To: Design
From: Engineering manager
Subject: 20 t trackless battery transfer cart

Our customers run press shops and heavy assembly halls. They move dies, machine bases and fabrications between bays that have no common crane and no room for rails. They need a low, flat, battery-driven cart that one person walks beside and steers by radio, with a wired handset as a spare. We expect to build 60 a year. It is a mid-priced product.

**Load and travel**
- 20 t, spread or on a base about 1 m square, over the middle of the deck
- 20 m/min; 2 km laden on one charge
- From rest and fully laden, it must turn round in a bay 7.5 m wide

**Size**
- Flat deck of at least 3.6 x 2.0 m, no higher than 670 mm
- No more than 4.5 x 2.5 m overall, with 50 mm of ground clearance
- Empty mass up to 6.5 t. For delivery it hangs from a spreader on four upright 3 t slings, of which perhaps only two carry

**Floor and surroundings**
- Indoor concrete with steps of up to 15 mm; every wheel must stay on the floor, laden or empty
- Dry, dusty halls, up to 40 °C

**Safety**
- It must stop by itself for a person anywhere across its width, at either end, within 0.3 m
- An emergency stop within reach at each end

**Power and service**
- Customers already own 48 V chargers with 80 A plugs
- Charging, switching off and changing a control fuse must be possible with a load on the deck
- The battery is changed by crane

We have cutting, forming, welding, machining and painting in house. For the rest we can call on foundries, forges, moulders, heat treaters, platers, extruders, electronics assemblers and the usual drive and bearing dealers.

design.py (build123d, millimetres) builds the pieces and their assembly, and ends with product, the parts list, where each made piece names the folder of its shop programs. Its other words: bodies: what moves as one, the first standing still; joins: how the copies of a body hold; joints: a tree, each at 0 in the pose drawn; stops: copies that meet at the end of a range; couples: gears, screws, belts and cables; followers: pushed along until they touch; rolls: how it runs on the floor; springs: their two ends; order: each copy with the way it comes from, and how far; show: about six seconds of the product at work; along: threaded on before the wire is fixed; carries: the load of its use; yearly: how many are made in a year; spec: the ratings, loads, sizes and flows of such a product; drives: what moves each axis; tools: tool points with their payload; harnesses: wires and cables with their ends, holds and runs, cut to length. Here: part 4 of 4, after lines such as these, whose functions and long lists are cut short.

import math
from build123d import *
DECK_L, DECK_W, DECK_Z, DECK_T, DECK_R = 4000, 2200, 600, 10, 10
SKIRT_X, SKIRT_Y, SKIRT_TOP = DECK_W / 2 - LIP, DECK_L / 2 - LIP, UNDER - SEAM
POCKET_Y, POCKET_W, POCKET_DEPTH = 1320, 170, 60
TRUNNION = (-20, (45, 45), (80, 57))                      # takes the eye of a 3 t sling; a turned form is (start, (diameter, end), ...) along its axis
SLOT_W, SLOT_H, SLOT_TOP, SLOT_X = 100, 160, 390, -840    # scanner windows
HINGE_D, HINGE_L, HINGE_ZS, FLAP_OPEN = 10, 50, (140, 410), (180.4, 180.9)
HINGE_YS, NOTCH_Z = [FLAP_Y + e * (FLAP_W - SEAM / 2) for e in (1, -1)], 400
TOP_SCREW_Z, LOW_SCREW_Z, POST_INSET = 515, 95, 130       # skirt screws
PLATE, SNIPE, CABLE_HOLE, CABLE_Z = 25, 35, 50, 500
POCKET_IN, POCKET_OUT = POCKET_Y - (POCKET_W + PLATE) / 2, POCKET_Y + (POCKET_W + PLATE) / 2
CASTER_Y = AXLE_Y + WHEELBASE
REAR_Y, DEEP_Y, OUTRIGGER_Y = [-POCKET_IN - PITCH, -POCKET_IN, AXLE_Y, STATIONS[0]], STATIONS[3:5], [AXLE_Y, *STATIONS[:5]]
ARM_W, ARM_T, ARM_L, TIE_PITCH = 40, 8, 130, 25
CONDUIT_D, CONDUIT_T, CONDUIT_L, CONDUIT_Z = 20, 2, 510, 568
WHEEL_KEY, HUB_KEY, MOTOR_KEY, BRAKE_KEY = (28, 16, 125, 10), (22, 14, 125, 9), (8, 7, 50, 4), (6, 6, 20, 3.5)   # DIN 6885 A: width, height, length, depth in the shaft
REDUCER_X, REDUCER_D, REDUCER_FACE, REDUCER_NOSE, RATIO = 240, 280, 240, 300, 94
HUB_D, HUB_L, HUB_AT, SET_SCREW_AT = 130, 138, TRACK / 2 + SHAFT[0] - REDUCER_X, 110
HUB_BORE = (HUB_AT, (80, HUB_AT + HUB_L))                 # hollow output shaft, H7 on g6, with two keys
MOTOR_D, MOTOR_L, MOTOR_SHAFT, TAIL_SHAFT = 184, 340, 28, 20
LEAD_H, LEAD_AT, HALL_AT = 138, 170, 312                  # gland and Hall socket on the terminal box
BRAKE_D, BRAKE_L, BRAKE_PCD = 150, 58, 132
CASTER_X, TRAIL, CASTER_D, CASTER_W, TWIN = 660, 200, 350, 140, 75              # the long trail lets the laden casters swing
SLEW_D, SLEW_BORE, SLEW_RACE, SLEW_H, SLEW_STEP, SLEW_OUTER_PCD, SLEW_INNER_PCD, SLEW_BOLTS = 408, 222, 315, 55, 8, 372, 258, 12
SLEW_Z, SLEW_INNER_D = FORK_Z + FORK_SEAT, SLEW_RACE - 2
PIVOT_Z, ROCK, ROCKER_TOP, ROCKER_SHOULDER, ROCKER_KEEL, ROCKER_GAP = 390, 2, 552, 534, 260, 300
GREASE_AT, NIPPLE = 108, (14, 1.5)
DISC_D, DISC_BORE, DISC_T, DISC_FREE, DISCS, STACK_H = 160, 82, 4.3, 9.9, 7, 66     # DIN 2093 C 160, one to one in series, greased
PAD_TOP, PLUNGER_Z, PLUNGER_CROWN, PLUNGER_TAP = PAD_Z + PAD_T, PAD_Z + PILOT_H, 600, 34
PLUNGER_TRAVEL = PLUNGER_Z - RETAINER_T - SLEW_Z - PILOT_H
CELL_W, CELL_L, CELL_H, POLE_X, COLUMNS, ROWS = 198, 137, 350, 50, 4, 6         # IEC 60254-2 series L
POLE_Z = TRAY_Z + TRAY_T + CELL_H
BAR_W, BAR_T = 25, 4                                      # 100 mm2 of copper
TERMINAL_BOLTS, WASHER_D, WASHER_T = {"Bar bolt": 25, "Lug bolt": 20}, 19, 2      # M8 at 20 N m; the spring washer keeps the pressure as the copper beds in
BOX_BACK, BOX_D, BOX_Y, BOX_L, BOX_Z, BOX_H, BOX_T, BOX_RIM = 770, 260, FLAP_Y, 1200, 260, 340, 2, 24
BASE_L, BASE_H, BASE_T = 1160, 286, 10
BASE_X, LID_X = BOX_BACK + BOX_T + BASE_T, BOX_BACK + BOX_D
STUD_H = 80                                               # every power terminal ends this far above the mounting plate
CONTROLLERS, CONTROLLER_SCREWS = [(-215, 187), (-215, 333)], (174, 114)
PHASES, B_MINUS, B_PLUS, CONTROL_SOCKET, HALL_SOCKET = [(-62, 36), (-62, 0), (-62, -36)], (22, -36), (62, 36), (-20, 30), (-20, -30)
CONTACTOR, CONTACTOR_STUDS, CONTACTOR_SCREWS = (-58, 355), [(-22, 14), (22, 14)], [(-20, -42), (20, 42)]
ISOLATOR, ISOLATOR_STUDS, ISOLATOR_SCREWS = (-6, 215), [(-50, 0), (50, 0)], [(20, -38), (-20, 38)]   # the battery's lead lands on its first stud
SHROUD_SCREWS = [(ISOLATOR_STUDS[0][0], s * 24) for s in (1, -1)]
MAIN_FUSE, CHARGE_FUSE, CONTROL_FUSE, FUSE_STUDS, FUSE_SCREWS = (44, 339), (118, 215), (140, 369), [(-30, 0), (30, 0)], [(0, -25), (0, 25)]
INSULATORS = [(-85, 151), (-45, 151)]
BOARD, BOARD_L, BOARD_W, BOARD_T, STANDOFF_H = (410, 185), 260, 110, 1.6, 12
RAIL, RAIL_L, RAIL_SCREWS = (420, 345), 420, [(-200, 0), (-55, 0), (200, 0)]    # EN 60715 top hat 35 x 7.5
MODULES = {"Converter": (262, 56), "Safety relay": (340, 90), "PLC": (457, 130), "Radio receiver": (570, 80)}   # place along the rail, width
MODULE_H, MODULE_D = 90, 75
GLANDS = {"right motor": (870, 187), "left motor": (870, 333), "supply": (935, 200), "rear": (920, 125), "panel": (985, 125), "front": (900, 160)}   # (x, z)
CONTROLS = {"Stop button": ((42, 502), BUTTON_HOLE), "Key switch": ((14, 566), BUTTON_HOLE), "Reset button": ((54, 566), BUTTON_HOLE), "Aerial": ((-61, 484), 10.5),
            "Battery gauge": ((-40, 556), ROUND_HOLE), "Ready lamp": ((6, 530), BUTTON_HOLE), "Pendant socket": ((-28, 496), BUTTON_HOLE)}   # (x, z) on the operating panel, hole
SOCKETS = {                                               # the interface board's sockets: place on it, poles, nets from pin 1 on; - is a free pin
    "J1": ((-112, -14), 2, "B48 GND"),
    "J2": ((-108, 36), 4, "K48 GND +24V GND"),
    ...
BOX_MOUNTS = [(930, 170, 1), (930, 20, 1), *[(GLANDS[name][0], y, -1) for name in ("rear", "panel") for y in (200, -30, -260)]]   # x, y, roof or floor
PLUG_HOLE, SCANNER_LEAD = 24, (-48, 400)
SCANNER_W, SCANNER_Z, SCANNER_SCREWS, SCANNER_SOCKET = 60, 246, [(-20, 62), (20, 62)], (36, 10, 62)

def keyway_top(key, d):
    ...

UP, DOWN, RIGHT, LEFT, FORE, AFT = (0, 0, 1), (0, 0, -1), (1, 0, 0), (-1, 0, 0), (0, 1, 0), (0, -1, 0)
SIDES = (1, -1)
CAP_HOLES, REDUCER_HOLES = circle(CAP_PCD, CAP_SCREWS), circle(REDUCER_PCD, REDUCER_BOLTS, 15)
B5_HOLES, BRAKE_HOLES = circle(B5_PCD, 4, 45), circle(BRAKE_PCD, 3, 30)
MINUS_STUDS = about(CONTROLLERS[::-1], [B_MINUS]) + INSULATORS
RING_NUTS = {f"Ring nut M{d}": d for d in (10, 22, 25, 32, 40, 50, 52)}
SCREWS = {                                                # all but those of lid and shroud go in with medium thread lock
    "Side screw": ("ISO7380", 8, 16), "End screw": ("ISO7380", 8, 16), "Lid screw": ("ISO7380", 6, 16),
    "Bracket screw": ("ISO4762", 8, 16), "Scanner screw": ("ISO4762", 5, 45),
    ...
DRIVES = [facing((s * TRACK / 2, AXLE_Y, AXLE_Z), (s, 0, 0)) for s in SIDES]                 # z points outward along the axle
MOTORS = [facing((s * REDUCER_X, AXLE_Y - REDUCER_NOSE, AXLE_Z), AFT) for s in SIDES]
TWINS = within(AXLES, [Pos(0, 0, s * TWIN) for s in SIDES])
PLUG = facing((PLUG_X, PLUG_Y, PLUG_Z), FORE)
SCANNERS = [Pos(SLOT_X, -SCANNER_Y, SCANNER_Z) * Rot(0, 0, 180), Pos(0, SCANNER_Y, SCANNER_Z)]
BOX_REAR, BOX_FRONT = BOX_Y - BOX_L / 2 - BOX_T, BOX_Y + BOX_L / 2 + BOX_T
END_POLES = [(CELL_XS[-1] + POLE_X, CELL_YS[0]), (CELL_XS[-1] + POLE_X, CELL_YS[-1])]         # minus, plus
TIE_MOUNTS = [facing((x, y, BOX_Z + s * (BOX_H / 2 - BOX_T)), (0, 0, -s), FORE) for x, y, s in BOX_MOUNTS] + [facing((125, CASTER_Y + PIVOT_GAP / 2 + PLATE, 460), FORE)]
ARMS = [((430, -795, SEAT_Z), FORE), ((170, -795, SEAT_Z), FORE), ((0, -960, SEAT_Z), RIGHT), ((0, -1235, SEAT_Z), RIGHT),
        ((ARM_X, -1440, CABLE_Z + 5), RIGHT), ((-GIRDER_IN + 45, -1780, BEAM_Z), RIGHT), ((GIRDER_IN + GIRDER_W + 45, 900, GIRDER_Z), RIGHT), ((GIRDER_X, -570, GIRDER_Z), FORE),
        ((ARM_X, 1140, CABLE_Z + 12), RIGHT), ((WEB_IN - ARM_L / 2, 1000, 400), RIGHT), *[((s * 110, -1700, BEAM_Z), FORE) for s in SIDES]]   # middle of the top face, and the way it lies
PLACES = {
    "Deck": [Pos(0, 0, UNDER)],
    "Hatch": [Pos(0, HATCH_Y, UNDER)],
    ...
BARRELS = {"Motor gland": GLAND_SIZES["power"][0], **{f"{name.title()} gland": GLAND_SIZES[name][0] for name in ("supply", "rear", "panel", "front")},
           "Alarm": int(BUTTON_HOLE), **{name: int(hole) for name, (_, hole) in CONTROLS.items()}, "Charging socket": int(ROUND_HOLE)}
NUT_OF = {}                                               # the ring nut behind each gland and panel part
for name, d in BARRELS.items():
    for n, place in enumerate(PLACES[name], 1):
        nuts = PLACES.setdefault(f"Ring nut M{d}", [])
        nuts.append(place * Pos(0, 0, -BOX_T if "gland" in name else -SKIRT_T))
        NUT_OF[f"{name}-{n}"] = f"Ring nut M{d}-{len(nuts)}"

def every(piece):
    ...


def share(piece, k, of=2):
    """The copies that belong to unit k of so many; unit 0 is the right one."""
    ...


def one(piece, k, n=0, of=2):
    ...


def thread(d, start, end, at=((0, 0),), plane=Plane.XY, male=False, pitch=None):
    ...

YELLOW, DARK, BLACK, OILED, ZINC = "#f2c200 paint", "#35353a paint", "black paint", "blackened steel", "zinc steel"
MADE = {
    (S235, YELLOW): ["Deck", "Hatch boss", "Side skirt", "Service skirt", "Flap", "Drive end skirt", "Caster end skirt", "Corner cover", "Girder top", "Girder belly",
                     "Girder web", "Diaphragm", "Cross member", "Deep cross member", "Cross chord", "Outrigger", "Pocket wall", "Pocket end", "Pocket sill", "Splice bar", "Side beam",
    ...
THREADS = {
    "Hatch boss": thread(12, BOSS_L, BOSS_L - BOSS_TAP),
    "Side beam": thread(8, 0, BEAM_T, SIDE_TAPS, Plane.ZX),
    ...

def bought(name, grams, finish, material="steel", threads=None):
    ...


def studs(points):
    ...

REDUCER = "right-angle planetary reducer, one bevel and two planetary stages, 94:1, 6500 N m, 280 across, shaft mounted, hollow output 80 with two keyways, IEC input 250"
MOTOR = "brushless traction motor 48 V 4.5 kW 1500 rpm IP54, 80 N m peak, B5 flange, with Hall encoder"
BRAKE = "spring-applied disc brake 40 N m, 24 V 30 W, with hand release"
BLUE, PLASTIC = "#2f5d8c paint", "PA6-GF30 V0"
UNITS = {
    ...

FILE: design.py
    "Rocker spring": bought(f"stack of {DISCS} disc springs DIN 2093 C {DISC_D} x {DISC_BORE} x {DISC_T}, {DISCS * DISC_FREE:g} free, 4.8 kN at {STACK_H}", 3500, OILED, "spring steel"),
    "Grease nipple": bought("grease nipple DIN 71412 A M14 x 1.5", 16, ZINC, threads=thread(NIPPLE[0], 0, -8, male=True, pitch=NIPPLE[1])),
    "Reducer case": bought(REDUCER, 72000, BLUE, "cast iron", thread(12, REDUCER_NOSE, REDUCER_NOSE - 22, B5_HOLES, Plane.YZ) + thread(12, REDUCER_FACE, REDUCER_FACE - 24, REDUCER_HOLES)),
    "Reducer output": bought(REDUCER, 35000, "steel", threads=[t for s in SIDES for t in
                                                               thread(12, s * HUB_D / 2, s * keyway_top(HUB_KEY, HUB_BORE[1][0]), [(HUB_AT + SET_SCREW_AT, 0)], Plane.ZX)]),
    "Eye bearing": bought("maintenance-free spherical plain bearing 20 x 35 x 12, inner ring 20 wide, GE 20 LO size", 70, "steel"),
    "Link nut": {"bought": "ISO7040 M20", "finish": ZINC},
    "Reducer input": bought(REDUCER, 3000, "steel"),
    "Motor stator": bought(MOTOR, 38000, BLACK, threads=thread(8, MOTOR_L, MOTOR_L - 16, BRAKE_HOLES)),
    "Motor rotor": bought(MOTOR, 17000, "steel"),
    "Brake body": bought(BRAKE, 5000, ZINC),
    "Brake disc": bought(BRAKE, 600, OILED),
    "Cell": bought("valve-regulated lead-acid gel traction cell 2 V 420 Ah, 7 PzV", 24500, "#d8d8d0 plastic", "PP", thread(10, CELL_H, CELL_H - 20, [(s * POLE_X, 0) for s in SIDES])),
    "Cell link": bought("insulated flexible cell connector 70 mm2 x 98", 105, "black rubber", "copper"),
    "Row link": bought("insulated flexible cell connector 70 mm2 x 137", 130, "black rubber", "copper"),
    "Battery fuse": bought("battery fuse 300 A 80 V, 20 kA, in an insulated link holder", 260, "red plastic", "copper"),
    "Tray washer": bought("hardened clamping washer DIN 6340 M12, 13 x 35 x 5", 32, OILED),
    "Pole bolt": bought("battery pole bolt M10 x 16 with insulated head", 24, "black plastic", threads=thread(10, 0, -16, male=True)),
    "Battery socket": bought("battery connector SB350, 350 A, fixed half", 330, "blue plastic", "PC"),
    "Battery plug": bought("battery connector SB350, 350 A, free half with handle", 450, "blue plastic", "PC"),
    "Motor controller": bought("brushless motor controller 48 V 300 A, CAN, with precharge", 2200, "black plastic", "aluminium", studs([*PHASES, B_MINUS, B_PLUS])),
    "Contactor": bought("DC main contactor 250 A, coil 24 V 12 W, with mirror contact", 1300, "black plastic", PLASTIC, studs(CONTACTOR_STUDS)),
    "Isolator": bought("DC isolator switch 250 A with shaft and lockable handle", 1200, "red plastic", PLASTIC, studs(ISOLATOR_STUDS) + thread(4, STUD_H - 10, STUD_H - 20, SHROUD_SCREWS)),
    "Terminal shroud": bought("insulating terminal shroud for a 250 A isolator, one pole", 22, "red plastic", "PC V0"),
    "Main fuse": bought("strip fuse 250 A 80 V in holder", 280, "white plastic", PLASTIC, studs(FUSE_STUDS)),
    "Charge fuse": bought("strip fuse 80 A 80 V in holder", 270, "white plastic", PLASTIC, studs(FUSE_STUDS)),
    "Control fuse": bought("fuse 6 A 80 V in holder", 260, "white plastic", PLASTIC, studs(FUSE_STUDS)),
    "Insulator": bought("busbar insulator M8 x 80", 110, "red plastic", PLASTIC, studs([(0, 0)]) + thread(8, 0, -BASE_T, male=True)),
    "Standoff": bought("hexagon spacer M3 x 12, male and female", 2, "brass", "brass", thread(3, 0, -6, male=True) + thread(3, STANDOFF_H, STANDOFF_H - 8)),
    "DIN rail": bought("top hat rail EN 60715 35 x 7.5 x 420", 150, ZINC),
    "Converter": bought("DC converter 48 V to 24 V 240 W, rail mounted", 760, "grey plastic", PLASTIC),
    "Safety relay": bought("configurable two-channel safety relay 24 V, 16 inputs, three monitored 4 A outputs, rail mounted", 420, "yellow plastic", PLASTIC),
    "PLC": bought("compact PLC 24 V with CAN, rail mounted", 450, "dark grey plastic", PLASTIC),
    "Radio receiver": bought("radio receiver 24 V 433 MHz with two stop contacts, rail mounted", 380, "orange plastic", PLASTIC),
    "Motor gland": bought("cable gland M40, insert for 3 x 10", 70, "black plastic", "PA6"),
    "Supply gland": bought("cable gland M50, insert for 2 x 14", 110, "black plastic", "PA6"),
    "Rear gland": bought("cable gland M40, insert for 6 x 6", 70, "black plastic", "PA6"),
    "Panel gland": bought("cable gland M32, insert for 12, 7 and 3", 45, "black plastic", "PA6"),
    "Front gland": bought("cable gland M25, insert for 2 x 6", 28, "black plastic", "PA6"),
    "Battery gauge": bought("battery gauge 48 V, 52 mm", 80, "black plastic", PLASTIC),
    "Key switch": bought("key switch 22 mm 6 A, three positions: radio, off, pendant", 70, "chrome", PLASTIC),
    "Reset button": bought("push button 22 mm", 40, "blue plastic", PLASTIC),
    "Ready lamp": bought("pilot lamp 22 mm 24 V 0.5 W", 25, "green plastic", PLASTIC),
    "Stop button": bought("latching emergency stop button 22 mm, two break contacts, IP65", 90, "red plastic", PLASTIC),
    "Charging socket": bought("charging socket 80 A with sealing cap and pilot break contact", 260, "black plastic", PLASTIC),
    "Pendant socket": bought("pendant bulkhead socket, twelve pins", 40, "chrome", "zinc"),
    "Aerial": bought("helical rubber stub aerial 433 MHz, 40 long, bulkhead mounted", 18, "black plastic", PLASTIC),
}
UNITS |= {nut: bought(f"thin locknut {d} x 1.5 for panel parts", d / 5, "black plastic", "PA6", thread(d, 0, -5, pitch=1.5)) for nut, d in RING_NUTS.items()}
UNITS |= {bolt: bought(f"terminal screw M8 x {length}, 8.8, hexagon head, with captive conical spring washer DIN 6908 and plain washer DIN 6902", 20, ZINC,
                       threads=thread(8, 0, 2 * WASHER_T - length, male=True)) for bolt, length in TERMINAL_BOLTS.items()}
for name, d in BARRELS.items():
    UNITS[name]["threads"] = thread(d, 0, -10, male=True, pitch=1.5)
PIECES = {name: {"folder": name.lower().replace(" ", "_"), "material": material, "finish": finish, **({"threads": THREADS[name]} if name in THREADS else {})}
          for (material, finish), names in MADE.items() for name in names}
PIECES |= UNITS | {name: {"bought": f"{standard} M{d}x{length}", "finish": ZINC} for name, (standard, d, length) in SCREWS.items()}

# ---------------------------------------------------------------- bodies, axes and drives
HANDS = ("right", "left")
BODIES = {"frame": ["Deck-1"], "rocker": [n for p in ("Rocker web", "Rocker cover", "Rocker floor", "Rocker tie", "Rocker pad", "Rocker barrel", "Pivot bush", "Slew outer", "Pad bolt",
                                                      "Plunger bush") for n in every(p)]}
# Only an uneven floor, or a load far off the middle, moves the rocker against its springs.
JOINTS = [{"name": "rocker", "type": "hinge", "on": "frame", "moves": "rocker", "at": [0, CASTER_Y, PIVOT_Z], "axis": FORE, "range": [-ROCK, ROCK], "holds_by": "load"}]
STOPS, FOLLOWERS, SPRINGS = [], [], []
for k, (flap, axis, rest) in enumerate((("flap", UP, "Pocket sill-1"), ("rear flap", DOWN, "Service skirt-1"))):
    BODIES[flap] = [one("Flap", k), *share("Moving leaf", k)]
    JOINTS.append({"name": flap, "type": "hinge", "on": "frame", "moves": flap, "at": [SKIRT_X + HINGE_D / 2, HINGE_YS[k], sum(HINGE_ZS) / 2], "axis": axis, "range": [0, FLAP_OPEN[k]], "holds_by": "hand"})
    STOPS += [{"joint": flap, "at": 0, "between": [one("Flap", k), "Side beam-1"]}, {"joint": flap, "at": FLAP_OPEN[k], "between": [one("Flap", k), rest]}]
for k, (s, hand) in enumerate(zip(SIDES, HANDS)):
    plunger, seat = f"{hand} plunger", [s * CASTER_X, CASTER_Y, PAD_TOP]
    BODIES[plunger] = [one(p, k) for p in ("Plunger", "Plunger retainer", "Plunger bolt", "Rocker spring")]
    JOINTS.append({"name": plunger, "type": "slide", "on": "rocker", "moves": plunger, "at": seat, "axis": DOWN, "range": [0, PLUNGER_TRAVEL]})
    FOLLOWERS.append({"joint": plunger, "between": [one("Plunger", k), one("Bay rib", k)], "toward": -1})
    SPRINGS.append({"copy": one("Rocker spring", k), "from": ["rocker", seat], "to": [plunger, [*seat[:2], PAD_TOP + STACK_H]]})
    STOPS += [{"joint": "rocker", "at": -s * ROCK, "between": ["Rocker web-1", one("Rocker stop", k)]},
              {"joint": plunger, "at": 0, "between": [one("Plunger retainer", k), one("Rocker pad", k)]}]
COUPLES, AXES, WHEELS = [], [], []
for k, (s, hand) in enumerate(zip(SIDES, HANDS)):
    wheel, rotor, swivel = f"{hand} wheel", f"{hand} rotor", f"{hand} swivel"
    BODIES[wheel] = [n for p in ("Drive shaft", "Drive core", "Drive tread", "Wheel spacer", "Wheel key", "Bearing inner", "Locknut", "Hub key", "Set screw", "Reducer output") for n in share(p, k)]
    BODIES[rotor] = [one(p, k) for p in ("Motor rotor", "Motor key", "Reducer input", "Brake key", "Brake disc")]
    BODIES[swivel] = [n for p in ("Fork plate", "Fork leg", "Slew inner", "Fork bolt", "Caster axle", "Axle bush", "Axle nut", "Cone spacer", "Taper cone", "Caster sleeve")
                      for n in share(p, k)] + share("Keeper", k, 3) + share("Keeper bolt", k, 3)
    JOINTS += [{"name": wheel, "type": "hinge", "on": "frame", "moves": wheel, "at": list(DRIVES[k].position), "axis": LEFT},
               {"name": rotor, "type": "hinge", "on": "frame", "moves": rotor, "at": list(MOTORS[k].position), "axis": FORE},
               {"name": swivel, "type": "hinge", "on": "rocker", "moves": swivel, "at": [s * CASTER_X, CASTER_Y, SLEW_Z + SLEW_H / 2], "axis": UP}]
    COUPLES.append({"follows": rotor, "drive": wheel, "ratio": s * RATIO, "between": [one("Reducer input", k), one("Reducer output", k)], "unit": True})
    # 28.6 N m x 94 x 0.85 at 110 A; the controller's 300 A give 2.7 times that, which motor and reducer bear; 16 rpm is 20 m/min
    # A turn on the spot from rest with 20 t, both casters scrubbing round, takes 4400 N m.
    AXES.append({"joint": wheel, "by": [one("Motor stator", k), one("Motor rotor", k)], "rated": 2285, "peak": 6200, "speed": 96, "brake": True})
    WHEELS.append([wheel, one("Drive tread", k)])
    for n, twin in enumerate((f"{hand} outer caster", f"{hand} inner caster")):
        BODIES[twin] = [c for p in ("Caster core", "Caster tread", "Taper cup", "Caster seal") for c in share(p, 2 * k + n, 4)]
        JOINTS.append({"name": twin, "type": "hinge", "on": swivel, "moves": twin, "at": list(TWINS[2 * k + n].position), "axis": LEFT})
        WHEELS.append([twin, one("Caster tread", k, n)])

# ---------------------------------------------------------------- order of assembly, with the joins that each step makes; welds are MAG fillets
ORDER, JOINS = [], []


def put(names, way=None, travel=100, **joins):
    """One step; weld=[...], press=[...] and the like join each of its copies to those named."""
    names = [names] if isinstance(names, str) else names
    JOINS.extend([name, other, kind] for kind, others in joins.items() for other in others for name in names)
    return {"put": names, **({"from": way, "travel": travel} if way else {})}


def join(name, kind, *others):
    JOINS.extend([name, other, kind] for other in others)


def group(name, *steps):
    ORDER.append({"group": name, "steps": list(steps)})
    return "@" + name


# The frame is welded upside down on its deck. Its seats and cheeks are then machined, and the skirts' threads are drilled through the skirts, clamped in place.
# Every weldment is painted before anything is fitted to it.
CROSS = every("Cross member")[:-1] + every("Deep cross member") + every("Cross member")[-1:]      # from the drive end on
ORDER += [put("Deck-1"), put(CROSS, DOWN, weld=["Deck-1"])]
ORDER += [put(every("Deck rib")[4 * n:4 * n + 4], DOWN, 400, weld=["Deck-1", *CROSS[m:m + 2]]) for n, m in enumerate((0, 5, 6))]
ORDER += [put(chord, DOWN, weld=[member]) for chord, member in zip(every("Cross chord"), every("Deep cross member"))]
for k, (s, hand) in enumerate(zip(SIDES, HANDS)):
    out, inward, top, belly, (inner, outer) = (s, 0, 0), (-s, 0, 0), one("Girder top", k), one("Girder belly", k), share("Girder web", k)
    # The ledge is welded above and below before the top flange overhangs it. That flange is welded from inside the box, which the outer web closes.
    girder = group(f"{hand} girder", put(belly), put(share("Diaphragm", k), UP, weld=[belly]), put(inner, inward, weld=[belly, *share("Diaphragm", k)]),
                   put(one("Side ledge", k), inward, weld=[inner]), put(top, UP, weld=[inner]), put(outer, out, weld=[belly, top]))
    join(top, "weld", "Deck-1")
    join(inner, "weld", *CROSS)
    join(belly, "weld", *every("Cross chord"))
    bays = share("Outrigger", k)[1:] + [one("Pocket wall", k)]
    ORDER += [put(girder, out, 700), put(share("Outrigger", k) + share("Pocket wall", k), out, 500, weld=["Deck-1", outer])]
    ORDER += [put(every("Deck rib")[12 + 5 * k + n], DOWN, 200, weld=["Deck-1", *bays[n:n + 2]]) for n in range(5)]
ORDER += [put(every("Gusset"), FORE, 300, weld=["Deck-1", CROSS[-1]]),
          put("Pivot beam-1", FORE, 700, weld=["Deck-1", *every("Girder web"), *every("Gusset")]),
          put(every("Rocker stop") + every("Bay rib"), DOWN, 300, weld=["Deck-1", "Pivot beam-1"]),
          put("Cheek-2", FORE, weld=["Pivot beam-1"]),
          put("Outer pivot beam-1", DOWN, weld=["Deck-1", *every("Rocker stop"), *every("Bay rib")]),
          put("Cheek-1", AFT, weld=["Outer pivot beam-1"]),
          put("Conduit-1", FORE, 650, weld=["Pivot beam-1", "Outer pivot beam-1"]),
          put("Panel recess-1", DOWN, weld=["Deck-1"]),
          put("Operating panel-1", AFT, weld=["Deck-1", "Panel recess-1"]),
          put(every("Pocket end"), DOWN, weld=["Deck-1"])]
for k, s in enumerate(SIDES):
    out, walls, stubs, belly = (s, 0, 0), share("Pocket wall", k), share("Corner beam", k), one("Girder belly", k)
    for n, cheeks in enumerate(([walls[0], one("Pocket end", k), "Pivot beam-1"], walls[1:])):
        back = one("Lifting lug", k, n)
        point = group(f"lifting point {2 * k + n + 1}", put(back), put(one("Trunnion", k, n), out, weld=[back]))      # welded round the neck and in the hole behind
        ORDER += [put(point, DOWN, 200), put(one("Pocket sill", k, n), DOWN, weld=[back, *cheeks])]
        join(back, "weld", "Deck-1", *cheeks)
    ORDER += [put(one("Side beam", k), out, weld=["Deck-1", *share("Outrigger", k), *walls[:2]]),
              put(stubs[0], out, weld=["Deck-1", one("Pocket end", k), "Outer pivot beam-1"]),
              put(one("Splice bar", k), DOWN, weld=[one("Side beam", k), one("Pocket sill", k), stubs[0]]),
              put(stubs[1], out, weld=["Deck-1", walls[2]]),
              put(one("Half beam", k), AFT, weld=["Deck-1", stubs[1], belly, "Panel recess-1"]),
              put(one("Drive seat", k), DOWN, weld=[belly, *CROSS[1:4], walls[1], one("Outrigger", k, 1), one("Side beam", k)]),
              put(one("Torque lug", k), DOWN, weld=[belly]),
              put(share("Edge guard", k), out, weld=["Deck-1"]),
              put(share("Bearer hanger", k), DOWN, 500, weld=[belly, one("Side ledge", k)])]
ORDER.append(put(group("end beam", put("End beam-1"), put("Button plate-1", AFT, weld=["End beam-1"])), FORE))
join("End beam-1", "weld", "Deck-1", *every("Corner beam")[0::2])
FOOT_ON = (["Corner beam-1", "End beam-1"], ["Corner beam-3", "End beam-1"], ["Corner beam-4", "Half beam-2"], ["Corner beam-2", "Half beam-1"])
for plate, foot, beams in zip(every("Foot plate"), every("Corner foot"), FOOT_ON):
    ORDER += [put(plate, DOWN, weld=beams), put(foot, DOWN, weld=[plate])]
POST_ON = ["Corner beam-2", *["Side beam-1"] * 3, "Corner beam-1", "End beam-1", "Half beam-1", "Corner beam-4", "Side beam-2", "Side beam-2", "Corner beam-3", "End beam-1", "Half beam-2"]
ORDER += [put(post, DOWN, weld=[beam]) for post, beam in zip(every("Skirt post"), POST_ON)]
for k, bearer in enumerate(every("Bearer")):
    guided = group(f"bearer {k + 1}", put(bearer), put(share("Tray guide", k, 4) + share("Tray guide", k + 2, 4), UP, weld=[bearer]))
    join(bearer, "weld", *every("Bearer hanger")[k::2])
    ORDER.append(put(guided, DOWN, 200))
ARM_ON = (["Drive seat-1"], ["Drive seat-1"], every("Drive seat"), every("Drive seat"), ["Deck rib-3"], ["Girder belly-2"], ["Girder belly-1"], ["Girder belly-1"], ["Deck rib-11"], ["Girder web-1"], CROSS[:1], CROSS[:1])
ORDER += [put(arm, LEFT if "Girder web-1" in on else DOWN, weld=on) for arm, on in zip(every("Cable arm"), ARM_ON)]
ORDER += [put(every("Box strap"), DOWN, 500, weld=["Deck-1", "Girder belly-1"]),
          put("Socket pad-1", FORE, weld=[CROSS[4]]),
          put("Scanner hood-1", DOWN, weld=["Half beam-2"]),
          put("Scanner guard-1", AFT, weld=["Scanner hood-1"])]
# The frame is now whole: it is stress relieved, and both seats are faced. Only then are the shear blocks set to a gauge and stitched on.
ORDER += [put(share("Shear block", k), DOWN, weld=[one("Drive seat", k)]) for k in (0, 1)]
ORDER += [put("Conduit bush-1", FORE, 12, glue=["Conduit-1"]), put("Conduit bush-2", AFT, 12, glue=["Conduit-1"]),
          put(every("Grommet") + every("Small grommet"), FORE, 50)]

# Each gearmotor is slid onto its wheel set on the bench, and the two go into the frame as one.
for k, (s, hand) in enumerate(zip(SIDES, HANDS)):
    out, inward = (s, 0, 0), (-s, 0, 0)
    shaft, core, output, rotor, arm = one("Drive shaft", k), one("Drive core", k), one("Reducer output", k), one("Motor rotor", k), one("Torque arm", k)
    tyred = group(f"{hand} drive wheel", put(core), {**put(one("Drive tread", k), overmould=[core]), "in_place": "poured"})
    join(core, "press", shaft)
    steps = [put(shaft), put(one("Wheel key", k), UP), put(tyred, out, 400), put(one("Wheel spacer", k), out, 200)]
    for n, way in enumerate((out, inward)):
        housing = one("Bearing housing", k, n)
        sealed = group(f"{hand} housing {n + 1}", put(housing), put(one("Housing seal", k, n), way, press=[housing]))
        join(one("Bearing inner", k, n), "press", shaft)
        steps += [put(sealed, way, 300), put([one("Bearing inner", k, n), one("Bearing outer", k, n)], way, 250), put(one("Locknut", k, n), way, 200)]
    wheel_set = group(f"{hand} wheel set", *steps, put(one("Blind cap", k), out), put(share("Cap screw", 2 * k, 4), out),
                      put(one("Open cap", k), inward, 200), put(one("Cap seal", k), inward, 200, press=[one("Open cap", k)]), put(share("Cap screw", 2 * k + 1, 4), inward),
                      put(one("Hub key", k), UP, 50), put(one("Hub key", k, 1), DOWN, 50))
    motor = group(f"{hand} motor", put([one("Motor stator", k), rotor]), put([one("Motor key", k), one("Brake key", k)], UP, 150))
    eyed = group(f"{hand} torque arm", put(arm), put(one("Eye bearing", k, 1), out, press=[arm]))
    gearmotor = group(f"{hand} gearmotor", put([one("Reducer case", k), output, one("Reducer input", k)]), put(eyed, out, 200), put(share("Reducer bolt", k), out, 200),
                      put(motor, AFT), put(share("Motor bolt", k), AFT, 400), put([one("Brake body", k), one("Brake disc", k)], AFT), put(share("Brake screw", k), AFT))
    unit = group(f"{hand} drive unit", put(wheel_set), put(gearmotor, inward, 200), put(one("Set screw", k), UP), put(one("Set screw", k, 1), DOWN))
    ORDER += [put(one("Eye bearing", k), out, press=[one("Torque lug", k)]), put(unit, DOWN, 450), put(share("Housing bolt", k), DOWN, 400),
              put(one("Torque link", k), out, 50), put(share("Link bolt", k), out), put(one("Torque link", k, 1), inward, 50), put(share("Link nut", k), inward, 50)]

# The springs are drawn up on the rocker, and the casters are then built onto it from below.
CASTERS = []
for k, (s, hand) in enumerate(zip(SIDES, HANDS)):
    out, twins = (s, 0, 0), []
    for w in (2 * k, 2 * k + 1):
        core = one("Caster core", w, of=4)
        steps = [put(core), {**put(one("Caster tread", w, of=4), overmould=[core]), "in_place": "poured"}]
        for n, way in enumerate((out, (-s, 0, 0))):
            join(one("Taper cup", w, n, 4), "press", core)
            steps += [put([one("Taper cup", w, n, 4), one("Taper cone", w, n, 4)], way), put(one("Caster seal", w, n, 4), way, press=[core]), put(one("Caster sleeve", w, n, 4), way)]
        steps.insert(-3, put(one("Cone spacer", w, of=4), (-s, 0, 0)))
        twins.append(group(f"caster wheel {w + 1}", *steps))
    yoke = group(f"{hand} fork", put(one("Fork plate", k)), put(share("Fork leg", k), DOWN, weld=[one("Fork plate", k)]))
    CASTERS += [put(one("Plunger bush", k), UP, press=[one("Rocker pad", k)]), put(one("Rocker spring", k), UP), put(one("Plunger", k), UP, 150),
                put(one("Plunger retainer", k), DOWN), put(one("Plunger bolt", k), DOWN),
                put([one("Slew outer", k), one("Slew inner", k)], DOWN), put(share("Pad bolt", k), DOWN), put(yoke, DOWN), put(share("Fork bolt", k), DOWN, 300),
                *[put(twin, DOWN, 300) for twin in twins], put(one("Caster axle", k), out, 400), put(one("Axle bush", k), (-s, 0, 0)), put(one("Axle nut", k), (-s, 0, 0)),
                put(share("Keeper", k, 3), UP, 30), put(share("Keeper bolt", k, 3), out)]
ROCKER = group("rocker", put("Rocker barrel-1"), put("Rocker web-1", FORE, weld=["Rocker barrel-1"]), put("Rocker web-2", AFT, weld=["Rocker barrel-1"]),
               put(every("Rocker pad"), DOWN, weld=every("Rocker web")), *[put(one("Rocker tie", k), UP, weld=[one("Rocker pad", k), *every("Rocker web")]) for k in (0, 1)],
               put("Rocker floor-1", UP, weld=every("Rocker web") + every("Rocker pad")), put("Rocker cover-1", UP, weld=every("Rocker web") + every("Rocker tie")),
               put("Pivot bush-1", FORE, press=["Rocker barrel-1"]), put("Pivot bush-2", AFT, press=["Rocker barrel-1"]), *CASTERS)
ORDER += [put(ROCKER, DOWN, 600), put("Pivot pin-1", FORE, 600), put("Keeper-3", DOWN), put(share("Keeper bolt", 2, 3), FORE), put("Grease nipple-1", FORE)]

# Controls, sensors, control box and battery.
def through_wall(names, way, travel=60):
    """Glands or panel parts, then their ring nuts from behind."""
    return [put(names, way), put([NUT_OF[name] for name in names], [-v for v in way], travel)]


EYE = group("front scanner", put("Scanner bracket-1"), put("Scanner guard-2", FORE, weld=["Scanner bracket-1"]),
            put("Scanner block-2", FORE), put("Scanner-2", FORE), put(share("Scanner screw", 1), AFT))
ORDER += [put(every("Tie mount")[-1], FORE, 40, glue=["Outer pivot beam-1"]), put(EYE, FORE), put(every("Bracket screw"), DOWN),
          put("Scanner block-1", AFT), put("Scanner-1", AFT), put(share("Scanner screw", 0), FORE, 60), *through_wall(["Alarm-1", *(f"{name}-1" for name in CONTROLS)], AFT)]
INLET = group("charging inlet", put("Charging plate-1"), *through_wall(["Charging socket-1"], RIGHT))
# The terminal bolts are only started here, and tightened when the cable lugs lie under them
GEAR = group("switchgear", put("Mounting plate-1"), put(every("Insulator") + every("Standoff"), RIGHT),
             put([*every("Motor controller"), "Contactor-1", "Isolator-1", "Main fuse-1", "Charge fuse-1", "Control fuse-1", "DIN rail-1", "Interface board-1"], RIGHT), put(INLET, RIGHT, 300),
             put([n for p in ("Controller screw", "Switchgear screw", "Rail screw", "Board screw") for n in every(p)], RIGHT),
             put(["Minus bar-1", "Plus bar-1", "Switched bar-1", "Feed bar-1"], RIGHT), put(every("Bar bolt") + every("Lug bolt"), RIGHT),
             put([f"{name}-1" for name in MODULES], RIGHT, snap=["DIN rail-1"]))
BOX = group("control box", put("Box shell-1"), {**put(every("Clinch nut"), press=["Box shell-1"]), "path": [[-20, 0, 0], [0, BOX_L + 50, 0]]},
            put("Box rear end-1", AFT, weld=["Box shell-1"]), put("Box front end-1", FORE, weld=["Box shell-1"]),
            *[put(rim, RIGHT, weld=["Box shell-1", end]) for rim, end in zip(every("Box rim"), ("Box front end-1", "Box rear end-1"))],
            *[{**put(mount, glue=["Box shell-1"]), "path": [[0, 0, -s * 2 * BOX_RIM], [BOX_D, 0, 0]]} for mount, (_, _, s) in zip(every("Tie mount"), BOX_MOUNTS)],
            *through_wall([*every("Motor gland"), "Supply gland-1", "Rear gland-1", "Panel gland-1"], AFT), *through_wall(["Front gland-1"], FORE), put(GEAR, RIGHT, 300))
COVER = group("lid", put("Box lid-1"), put(every("Lid handle"), RIGHT, weld=["Box lid-1"]), put("Lid gasket-1", LEFT, glue=["Box lid-1"]), put(every("Lid grommet"), RIGHT, 30))
ORDER += [put(BOX, DOWN, 450), put(every("Box bolt"), RIGHT, 400), put("Battery socket-1", FORE), put(every("Socket screw"), FORE),
          put("Terminal shroud-1", RIGHT, 300), put(every("Shroud screw"), RIGHT, 300), put(COVER, RIGHT, 200), put(every("Lid screw"), RIGHT),
          *through_wall(["Stop button-2"], FORE)]                               # its cable is drawn out through nut and plate, and wired outside
BATTERY = group("battery", put("Tray-1"), put("Tray end-1", RIGHT, weld=["Tray-1"]), put("Tray end-2", LEFT, weld=["Tray-1"]),
                put("Tray foot-1", FORE, weld=["Tray-1"]), put("Tray foot-2", AFT, weld=["Tray-1"]),
                put("Tray key-1", FORE, weld=["Tray-1"]), put(every("Tray packer"), UP, 400, glue=["Tray-1"]),
                put(every("Cell"), UP, 450, rests=["Tray-1"]), put([*every("Cell link"), *every("Row link"), "Battery fuse-1"], UP), put(every("Pole bolt"), UP))
ORDER += [put(BATTERY, UP, 550), put(every("Tray washer"), UP, 550), put(every("Tray bolt"), UP, 550), put("Battery plug-1", UP, 300, press=["Battery socket-1"])]

# Covers and hatch. For fuses and controllers both doors are opened, the isolator is turned off, and the lid is drawn straight out by its handles.
# The hatch is lifted only to change the battery; its eye bolt is unscrewed for loads that cover it.
ORDER += [put(cover, (0, e, 0), 150) for cover, e in zip(every("Corner cover"), (1, 1, -1, -1))]
SERVICE = group("service side", put("Service skirt-1"), put(every("Flap"), RIGHT), *[put(list(pair), RIGHT) for pair in zip(every("Fixed leaf"), every("Moving leaf"))])
join("Service skirt-1", "weld", *every("Fixed leaf"))
for k in (0, 1):
    join(one("Flap", k), "weld", *share("Moving leaf", k))
ORDER.append(put(every("Magnet"), RIGHT, glue=["Side beam-1"]))
for k, (s, side, face) in enumerate(zip(SIDES, (SERVICE, "Side skirt-1"), ("Caster end skirt-1", "Drive end skirt-1"))):
    screws = [name for name, place in zip(every("Side screw"), PLACES["Side screw"]) if s * place.position.X > 0]
    ORDER += [put(side, (s, 0, 0)), put(screws, (s, 0, 0)), put(face, (0, s, 0)), put(share("End screw", k), (0, s, 0))]
HATCH = group("hatch", put("Hatch-1"), put([*every("Hatch rib"), "Hatch boss-1"], DOWN, weld=["Hatch-1"]), put("Eye bolt-1", UP))
for rib in every("Hatch rib"):
    join(rib, "rests", *every("Side ledge"))
ORDER.append(put(HATCH, UP))


# ---------------------------------------------------------------- wiring
# 48 V power, 220 A: cells, with a 300 A fuse in the middle of their string - battery plug - isolator - main fuse 250 A - contactor - both controllers, on 70 mm2 and copper bars.
# With the isolator off, every fuse and bar and the charging socket are cut from the battery's plus; the cart is charged with the isolator on and the key off.
# Each motor, 110 A, and 300 A for seconds at a crawl: its controller's U, V and W on 35 mm2; its Hall encoder on a screened cable to the same controller.
# 48 V charge, 55 A: charging socket behind the front door, 0.7 m from the nearest cell's valve - charge fuse 80 A - feed bar - isolator, on 16 mm2.
# 48 V control, 3 A: isolator - control fuse 6 A - B48 - key switch - K48 - converter, gauge and the controllers' logic.
# 24 V, 4.3 A: converter - interface board; fused there as LOGIC (PLC, safety relay, buttons), FIELD (scanners, alarm) and GUARD (the safety relay's outputs).
# These are 5 x 20 cartridges in clips. A fourth, of 0.25 A, feeds the pendant's lead (PENDANT), so that a pinched lead leaves the radio working.
# The key feeds either the receiver (BY_RADIO) or the pendant (BY_PEND), so only one station commands; the pendant's five lines join the radio's through diodes.
# Stop: the safety relay sends test pulses on S11 and S21, and reads them back through both stop buttons (S12, S22) and through the stop contacts
# of the chosen station (RADIO1, RADIO2 or PEND1, PEND2). It reads both stop outputs of each scanner, and mutes one only while the cart is driven away from it.
# Each scanner's stop and slow fields begin at the deck's edge and span the cart's whole width.
# A charger's plug breaks PILOT, and the contactor's MIRROR contact must have closed before a reset.
# Three separate outputs each stop the cart: COIL holds the contactor, ENABLE frees the controllers, and SAFE feeds both brakes through relays K1 and K2.
# The PLC reads the commands and the scanners' slow fields, works K1, K2, the alarm's K3 and the ready lamp, and sets the speeds over CAN.
# No pole is joined to the frame. Charger, radio handset and pendant are separate units.
def inside(place, height, offset=(0, 0)):
    """A point over the mounting plate."""
    return [BASE_X + height, place[0] + offset[0], place[1] + offset[1]]


def end(on, by, at, out, **more):
    return {"on": on, "by": by, "at": list(at), "out": out, **more}


def lug(on, place, out, offset=(0, 0), bar=0):
    return end(on, "ring M8", inside(place, STUD_H + bar, offset), out, row=RIGHT)


def socket(ref, **more):
    return {"board": "Interface board-1", "ref": ref, **more}


def behind(name, by, offset=(0, 0), depth=45, n=1, row=RIGHT, **more):
    """The back of a panel part."""
    back = Plane(PLACES[name][n - 1] * Pos(*offset, -depth))
    return end(f"{name}-{n}", by, back.origin, list(-back.z_dir), row=row, **more)


def gland(copy, name, y=BOX_REAR - 6):
    return {"by": copy, "at": [GLANDS[name][0], y, GLANDS[name][1]], "along": FORE}


def under_arm(n, bridge, d):
    """A bundle of diameter d, tied under a cable arm; its bridges count from the middle."""
    point, way = ARMS[n - 1]
    return {"tie": f"Cable arm-{n}", "at": list(Vector(point) + Vector(way) * bridge * TIE_PITCH - Vector(0, 0, ARM_T + d / 2)), "along": RIGHT if way == FORE else FORE}


def on_mount(n, d):
    mount = Plane(TIE_MOUNTS[n - 1])
    return {"tie": f"Tie mount-{n}", "at": list(mount.offset(6 + d / 2).origin), "along": list(mount.y_dir)}


def fork(at, along=FORE):
    return {"at": at, "along": along}


COLOURS = {"GND": "blue", "B48": "red", "K48": "red", "+24V": "brown", "LOGIC": "brown", "FIELD": "brown", "GUARD": "brown", "SAFE": "orange", "COIL": "orange", "ENABLE": "orange",
           "CANH": "yellow", "CANL": "green"}
AMPS = {"B48": 3, "K48": 3, "+24V": 3, "GUARD": 3.2, "SAFE": 2.6, "COIL": 0.5, "GND": 1.3, "BRAKE_R": 1.3, "BRAKE_L": 1.3, "LOGIC": 0.3, "FIELD": 0.2}


def wires(ref, first, count, to, size="0.75 mm2", amps=None):
    """From pins of a board socket, in their order, to pins 1, 2 and so on of another end."""
    nets = SOCKETS[ref][2].split()[first - 1:first - 1 + count]
    return [[net, f"{ref}.{first + n}", f"{to}.{n + 1}", f"{size if net in AMPS else '0.5 mm2'} {COLOURS.get(net, 'white')}", amps or AMPS.get(net, 0.05)] for n, net in enumerate(nets)]


def cable(kind, d, ref, first, pins, to, amps):
    nets = SOCKETS[ref][2].split()[first - 1:]
    return {"kind": kind, "d": d, "from": ref, "to": to, "cores": [[net, str(first + n), str(pins[colour]), colour, amps] for n, (net, colour) in enumerate(zip(nets, pins))]}


PAIR, QUAD = {"brown": 1, "blue": 3}, {"brown": 1, "blue": 3, "white": 2, "black": 4}          # pins of M8 and M12 plugs, IEC 60947-5-2
CONTACTS = {"brown": 1, "white": 2, "blue": 3, "black": 4}
FIVE = {**QUAD, "grey": 5}
CORES = "white brown green yellow grey pink blue red black violet grey-pink red-blue white-green brown-green white-yellow".split()      # DIN 47100
PANEL_PARTS = {"key": 5, "stop": 4, "reset": 2, "gauge": 2, "lamp": 2}                         # their terminals, in the order of J7's pins
PANEL_PINS = [f"{part}.{n + 1}" for part, count in PANEL_PARTS.items() for n in range(count)]
HALL = {"5V": "red", "0V": "black", "A": "yellow", "B": "green", "C": "blue", "TEMP": "white"}
HARNESSES = [
    {"name": "Battery leads", "after": "Battery plug-1",
     "ends": {"plug": end("Battery plug-1", "lead", (PLUG * Pos(0, 75, 16.5)).position, UP, row=RIGHT, pitch=30),
              "minus": end("Pole bolt-1", "ring M10", (*END_POLES[0], POLE_Z), FORE, row=UP), "plus": end("Pole bolt-2", "ring M10", (*END_POLES[1], POLE_Z), AFT, row=UP)},
     "holds": {"y": fork([CELL_W, -440, 487])},
     "runs": [["plug", 285, [310, -600, 482], [240, -540, 490], "y"], ["y", 720, [198, -300, 484], [198, -40, 484], [270, 15, 484], [350, 110, 486], "plus"],
              ["y", 490, [200, -340, 484], [270, -285, 484], [370, -320, 484], [365, -400, 480], "minus"]],
     "wires": [["B+", "plus.1", "plug.1", "70 mm2 silicone red", 220], ["B-", "minus.1", "plug.2", "70 mm2 silicone black", 220]]},
    {"name": "Supply", "after": "Socket screw-1",
     "ends": {"socket": end("Battery socket-1", "lead", (PLUG * Pos(0, -100, 16.5)).position, DOWN, row=RIGHT, pitch=30),
              "switch": lug("Isolator-1", ISOLATOR, AFT, ISOLATOR_STUDS[0]), "bar": lug("Bar bolt-3", INSULATORS[0], AFT, bar=BAR_T)},
     "holds": {"t": under_arm(8, -1, 27), "g": gland("Supply gland-1", "supply"), "y": fork([920, -220, 190])},
     "runs": [{"via": ["socket", 345, [345, -650, 195], [430, -660, 200], [500, -625, 255], "t", 485, [720, -590, 255], [890, -580, 215], "g"], "cover": "orange sleeve"},
              ["g", 250, "y", 175, "switch"], ["y", 147, "bar"]],
     "wires": [["B+", "socket.1", "switch.1", "70 mm2 silicone red", 220], ["B-", "socket.2", "bar.1", "70 mm2 silicone black", 220]]},
    *[{"name": f"{hand.title()} motor", "after": "Box bolt-1",
       "ends": {"motor": end(f"Motor stator-{k + 1}", "lead", (MOTORS[k] * Pos(0, LEAD_H, LEAD_AT)).position, FORE, row=RIGHT, pitch=11),
                **{phase: lug(f"Motor controller-{k + 1}", CONTROLLERS[k], AFT, stud) for phase, stud in zip("UVW", PHASES)}},
       "holds": {"g": gland(f"Motor gland-{k + 1}", f"{hand} motor"), "a": under_arm(1, k - 1, 22), "b": under_arm(2, k - 1, 22), "c": under_arm(3, s, 22), "d": under_arm(4, s, 22)},
       "runs": [{"via": ["g", lengths[0], *bend, "a", 270, "b", lengths[1], "c", 285, "d", 390, "motor"], "cover": "orange sleeve"},
                *[["g", 180, phase] for phase in "UVW"]],
       "wires": [[f"{phase}{k + 1}", f"{phase}.1", f"motor.{n + 1}", f"35 mm2 silicone {colour}", 110] for n, (phase, colour) in enumerate(zip("UVW", ("brown", "black", "grey")))]}
      for k, (s, hand, bend, lengths) in enumerate(zip(SIDES, HANDS, ([[820, -660, 230], [580, -800, 360]], [[800, -650, 320], [580, -770, 380]]), ((710, 230), (645, 290))))],
    {"name": "Drive end", "after": "Box bolt-1",
     "ends": {**{ref: socket(ref, fitted_in_place=True) for ref in ("J7", "J8", "J11")},
              "receiver": end("Radio receiver-1", "SMA", inside((MODULES["Radio receiver"][0], RAIL[1]), MODULE_D + 8), RIGHT),
              **{f"input{k + 1}": end(f"Motor controller-{k + 1}", "Micro-Fit 2x3", inside(CONTROLLERS[k], STUD_H - 6, HALL_SOCKET), RIGHT, row=UP, fitted_in_place=True, keyed="by length") for k in (0, 1)},
              **{f"hall{k + 1}": end(f"Motor stator-{k + 1}", "M12 8", (MOTORS[k] * Pos(0, LEAD_H, HALL_AT)).position, AFT, fitted_in_place=True) for k in (0, 1)},
              **{f"brake{k + 1}": end(f"Brake body-{k + 1}", "M12 4", (MOTORS[k] * Pos(0, BRAKE_D / 2 + 10, MOTOR_L + 40)).position, UP, fitted_in_place=True) for k in (0, 1)},
              "scanner": end("Scanner-1", "M8 5", (SCANNERS[0] * Pos(SCANNER_SOCKET)).position, LEFT, exit=UP), "alarm": behind("Alarm", "M12 4", depth=15),
              "cores": {"by": "strip", "at": [3, -1800, 510], "along": AFT},
              "key": behind("Key switch", "ferrule", pitch=3.8), "stop": behind("Stop button", "ferrule", pitch=4.5), "reset": behind("Reset button", "ferrule", pitch=8),
              "gauge": behind("Battery gauge", "spade 6.3", pitch=14), "lamp": behind("Ready lamp", "ferrule", pitch=8),
              "pendant": behind("Pendant socket", "M12 12", fitted_in_place=True), "aerial": behind("Aerial", "SMA", depth=15)},
     "holds": {"j": fork([985, 300, 135]), **{f"m{n}": on_mount(n + 2, 14 if n < 4 else 18) for n in range(1, 7)}, "g": gland("Rear gland-1", "rear"), "h": gland("Panel gland-1", "panel"),
               "k": fork([930, -600, 130]), "a": under_arm(1, 2, 26), "b": under_arm(2, 2, 26), "c": under_arm(5, -1, 26), "y": fork([0, -1685, 497]), "p": fork([0, -1745, 505]),
               "d": under_arm(6, 1, 10), "r": under_arm(11, -2, 12), "l": under_arm(12, -2, 13), "s": fork([-740, -1820, 380], RIGHT)},
     "runs": [["J7", 215, "j"], ["J11", 240, "j"], ["receiver", 420, "j"], {"via": ["j", 110, "m4", 240, "m5", 240, "m6", 210, "h", 160, "k"], "cover": "ties"},
              {"via": ["J8", 225, "m1", 240, "m2", 240, "m3", 210, "g", 150, "k"], "cover": "ties"},
              ["g", 295, [950, -290, 150], "input1"], ["g", 405, [975, -350, 170], [965, -260, 280], "input2"],
              {"via": ["k", 665, [850, -680, 140], [640, -690, 200], [520, -735, 360], "a", 270, "b", 875, [30, -770, 470], *[[0, y, CABLE_Z] for y in REAR_Y[:0:-1]], "c", 255, "y"], "cover": "braid"},
              ["y", 155, "r", 195, "hall1"], ["r", 230, [215, -1785, 400], "brake1"], ["y", 155, "l", 195, "hall2"], ["l", 230, [-215, -1785, 400], "brake2"],
              {"via": ["l", 335, "d", 400, "s"], "cover": "ties"}, ["s", 135, "alarm"], ["s", 340, *[[SLOT_X + SCANNER_LEAD[0], y, SCANNER_LEAD[1]] for y in (-1880, -1940)], "scanner"],
              {"via": ["y", 61, "p"], "cover": "spiral"}, ["p", 135, "pendant"], ["p", 200, "aerial"], ["p", 56, "cores"],
              *[["cores", length, part] for part, length in dict(key=120, stop=115, reset=130, gauge=125, lamp=110).items()]],
     "wires": [[net, f"cores.{n + 1}", pin, f"0.75 mm2 {CORES[n]}", 3 if n < 2 else 0.2] for n, (net, pin) in enumerate(zip(SOCKETS["J7"][2].split(), PANEL_PINS))],
     "cables": [{"kind": "16x0.75 cable", "d": 11.5, "from": "J7", "to": "cores",
                 "cores": [[net, str(n + 1), str(n + 1), CORES[n], 3 if n < 2 else 0.2] for n, net in enumerate(SOCKETS["J7"][2].split())]},
                cable("10x0.25 cable", 6.8, "J11", 1, {colour: n for n, colour in enumerate(CORES[:10], 1)}, "pendant", 0.05),
                cable("2x0.75 cable", 5.6, "J8", 1, PAIR, "brake1", 1.3), cable("2x0.75 cable", 5.6, "J8", 3, PAIR, "brake2", 1.3), cable("2x0.5 cable", 5, "J8", 5, PAIR, "alarm", 0.2),
                cable("5x0.34 cable", 5.6, "J8", 7, FIVE, "scanner", 0.2), {"kind": "coax", "d": 2.8, "from": "aerial", "to": "receiver"},
                *[{"kind": "6x0.25 screened cable", "d": 6.1, "from": f"input{k}", "to": f"hall{k}", "cores": [[f"HALL{k}_{net}", str(n), str(n), colour, 0.02] for n, (net, colour) in enumerate(HALL.items(), 1)]} for k in (1, 2)]]},
    {"name": "Caster end", "after": "Box bolt-1",
     "ends": {"J9": socket("J9", fitted_in_place=True), "scanner": end("Scanner-2", "M8 5", (SCANNERS[1] * Pos(SCANNER_SOCKET)).position, RIGHT), "stop": behind("Stop button", "ferrule", n=2, pitch=4.5)},
     "holds": {"g": gland("Front gland-1", "front", BOX_FRONT + 6), "a": under_arm(7, 1, 10), "b": under_arm(10, -1, 10), "c": under_arm(9, -1, 10), "m": on_mount(len(TIE_MOUNTS), 10)},
     "runs": [["J9", 295, "g", 275, "a", 505, [650, 950, 265], [470, 930, 265], [410, 940, 350], "b", 575, [330, 1050, 395], [100, 1040, 420], [10, 1070, 470], "c", 980, [0, POCKET_IN, CABLE_Z],
               *[[0, CASTER_Y + s * (CONDUIT_L / 2 + 10), CONDUIT_Z] for s in (-1, 0, 1)], [55, 1868, 565], [115, 1835, 520], "m", 285, [130, 1885, 350], [120, 1955, 310], "scanner"],
              ["m", 280, [95, 1840, 405], [35, 1845, 445], [5, 1850, 505], "stop"]],
     "cables": [cable("5x0.34 cable", 5.6, "J9", 1, FIVE, "scanner", 0.2), cable("4x0.34 cable", 5, "J9", 6, CONTACTS, "stop", 0.05)]},
    {"name": "Switchgear", "after": "Box bolt-1",
     "ends": {**{ref: socket(ref) for ref in ("J1", "J3", "J13")}, "fuse": lug("Control fuse-1", CONTROL_FUSE, FORE, FUSE_STUDS[1]), "bar": lug("Bar bolt-1", MINUS_STUDS[0], UP, bar=BAR_T),
              "coil": end("Contactor-1", "spade 6.3", inside(CONTACTOR, STUD_H - 10, (0, -20)), RIGHT, row=FORE, pitch=14),
              **{f"drive{k + 1}": end(f"Motor controller-{k + 1}", "Micro-Fit 2x2", inside(CONTROLLERS[k], STUD_H - 6, CONTROL_SOCKET), RIGHT, row=UP, keyed="by length") for k in (0, 1)}},
     "holds": {"y": fork([880, 300, 190], RIGHT), "m1": on_mount(1, 10), "m2": on_mount(2, 10)},
     "runs": [["J1", 70, "y"], ["J3", 75, "y"], ["J13", 85, "y"], {"via": ["y", 310, [930, 285, 300], "m1", 155, "m2"], "cover": "spiral"}, ["y", 265, [915, 275, 260], [885, 240, 350], "fuse"],
              ["m2", 155, "coil"], ["m2", 285, "bar"], {"via": ["m2", 385, [915, -205, 290], "drive1"], "cover": "twisted"}, {"via": ["m2", 310, "drive2"], "cover": "twisted"}],
     "wires": [["B48", "fuse.1", "J1.1", "1 mm2 red", 3], ["GND", "bar.1", "J1.2", "1 mm2 blue", 3],
               *wires("J3", 1, 4, "drive1", amps=0.2), *wires("J3", 8, 4, "drive2", amps=0.2), *wires("J3", 6, 2, "coil", amps=0.5),
               ["S11", "J13.1", "coil.3", "0.5 mm2 white", 0.05], ["MIRROR", "J13.2", "coil.4", "0.5 mm2 white", 0.05]]},
    *[{"name": f"{name} loom {ref}", "after": "Box bolt-1",
       "ends": {ref: socket(ref), "unit": end(f"{name}-1", f"pluggable 3.81 {poles}", inside((MODULES[name][0], RAIL[1] + row * 33), MODULE_D), RIGHT, row=FORE)},
       "runs": [{"via": [ref, length, "unit"], "cover": "ties"}], "wires": wires(ref, 1, poles, "unit", "1 mm2" if name == "Converter" else "0.75 mm2", amps)}
      for name, ref, row, poles, amps, length in (("Converter", "J2", -1, 4, 4.3, 145), ("Safety relay", "J4", -1, 21, None, 135), ("Safety relay", "J12", 1, 3, None, 215),
                                                  ("PLC", "J5", -1, 17, 0.3, 135), ("Radio receiver", "J6", -1, 11, 0.2, 160))],
    {"name": "Charge", "after": "Box bolt-1",
     "ends": {"socket": behind("Charging socket", "ferrule", (0, -8), row=UP, pitch=16),
              "fuse": lug("Charge fuse-1", CHARGE_FUSE, UP, FUSE_STUDS[1]), "bar": lug("Bar bolt-4", INSULATORS[1], FORE, bar=BAR_T)},
     "holds": {"y": fork([915, 195, 280], AFT)},
     "runs": [["socket", 57, "y"], ["y", 95, "fuse"], ["y", 295, [910, 100, 230], [890, 40, 160], "bar"]],
     "wires": [["CHARGE", "socket.2", "fuse.1", "16 mm2 silicone red", 55], ["B-", "socket.1", "bar.1", "16 mm2 silicone black", 55]]},
    {"name": "Charge pilot", "after": "Box bolt-1",
     "ends": {"J10": socket("J10"), "pilot": behind("Charging socket", "spade 4.8", (10, 14), row=FORE, pitch=10)},
     "runs": [["J10", 200, "pilot"]], "wires": wires("J10", 1, 2, "pilot", amps=0.05)},
]

RATED_LOAD = 196200
product = {
    "name": "BWP-20T trackless battery transfer cart",
    "yearly": 60,
    "pieces": PIECES,
    "bodies": BODIES,
    "joins": JOINS,
    "joints": JOINTS,
    "stops": STOPS,
    "followers": FOLLOWERS,
    "springs": SPRINGS,
    "couples": COUPLES,
    "drives": AXES,
    "rolls": {"along": FORE, "wheels": WHEELS},
    "tools": [{"on": "Deck-1", "at": [0, 0, DECK_Z], "payload_kg": 20000}],
    "carries": [{"on": ["Deck-1", "Hatch-1"], "newtons": RATED_LOAD}],
    "order": ORDER,
    "harnesses": HARNESSES,
    "show": [{"move": {"roll": 1000}, "seconds": 3},
             {"move": {"roll": 700, "right swivel": 180, "left swivel": -180}, "seconds": 1.3},
             {"move": {"roll": 0}, "seconds": 2.2}],
    "spec": {"size": [DECK_L, DECK_W, None], "grams": 5900000, "volts": 48, "watts": 9000,
             "loads": [{"on": "Hatch-1", "newtons": RATED_LOAD, "way": DOWN},                 # a compact load
                       {"on": "Trunnion-1", "newtons": 30000, "way": UP, "at": [SKIRT_X - POCKET_DEPTH / 2, POCKET_Y, TOP_SCREW_Z - TRUNNION[1][0] / 2]}]},   # the cart on two slings
}
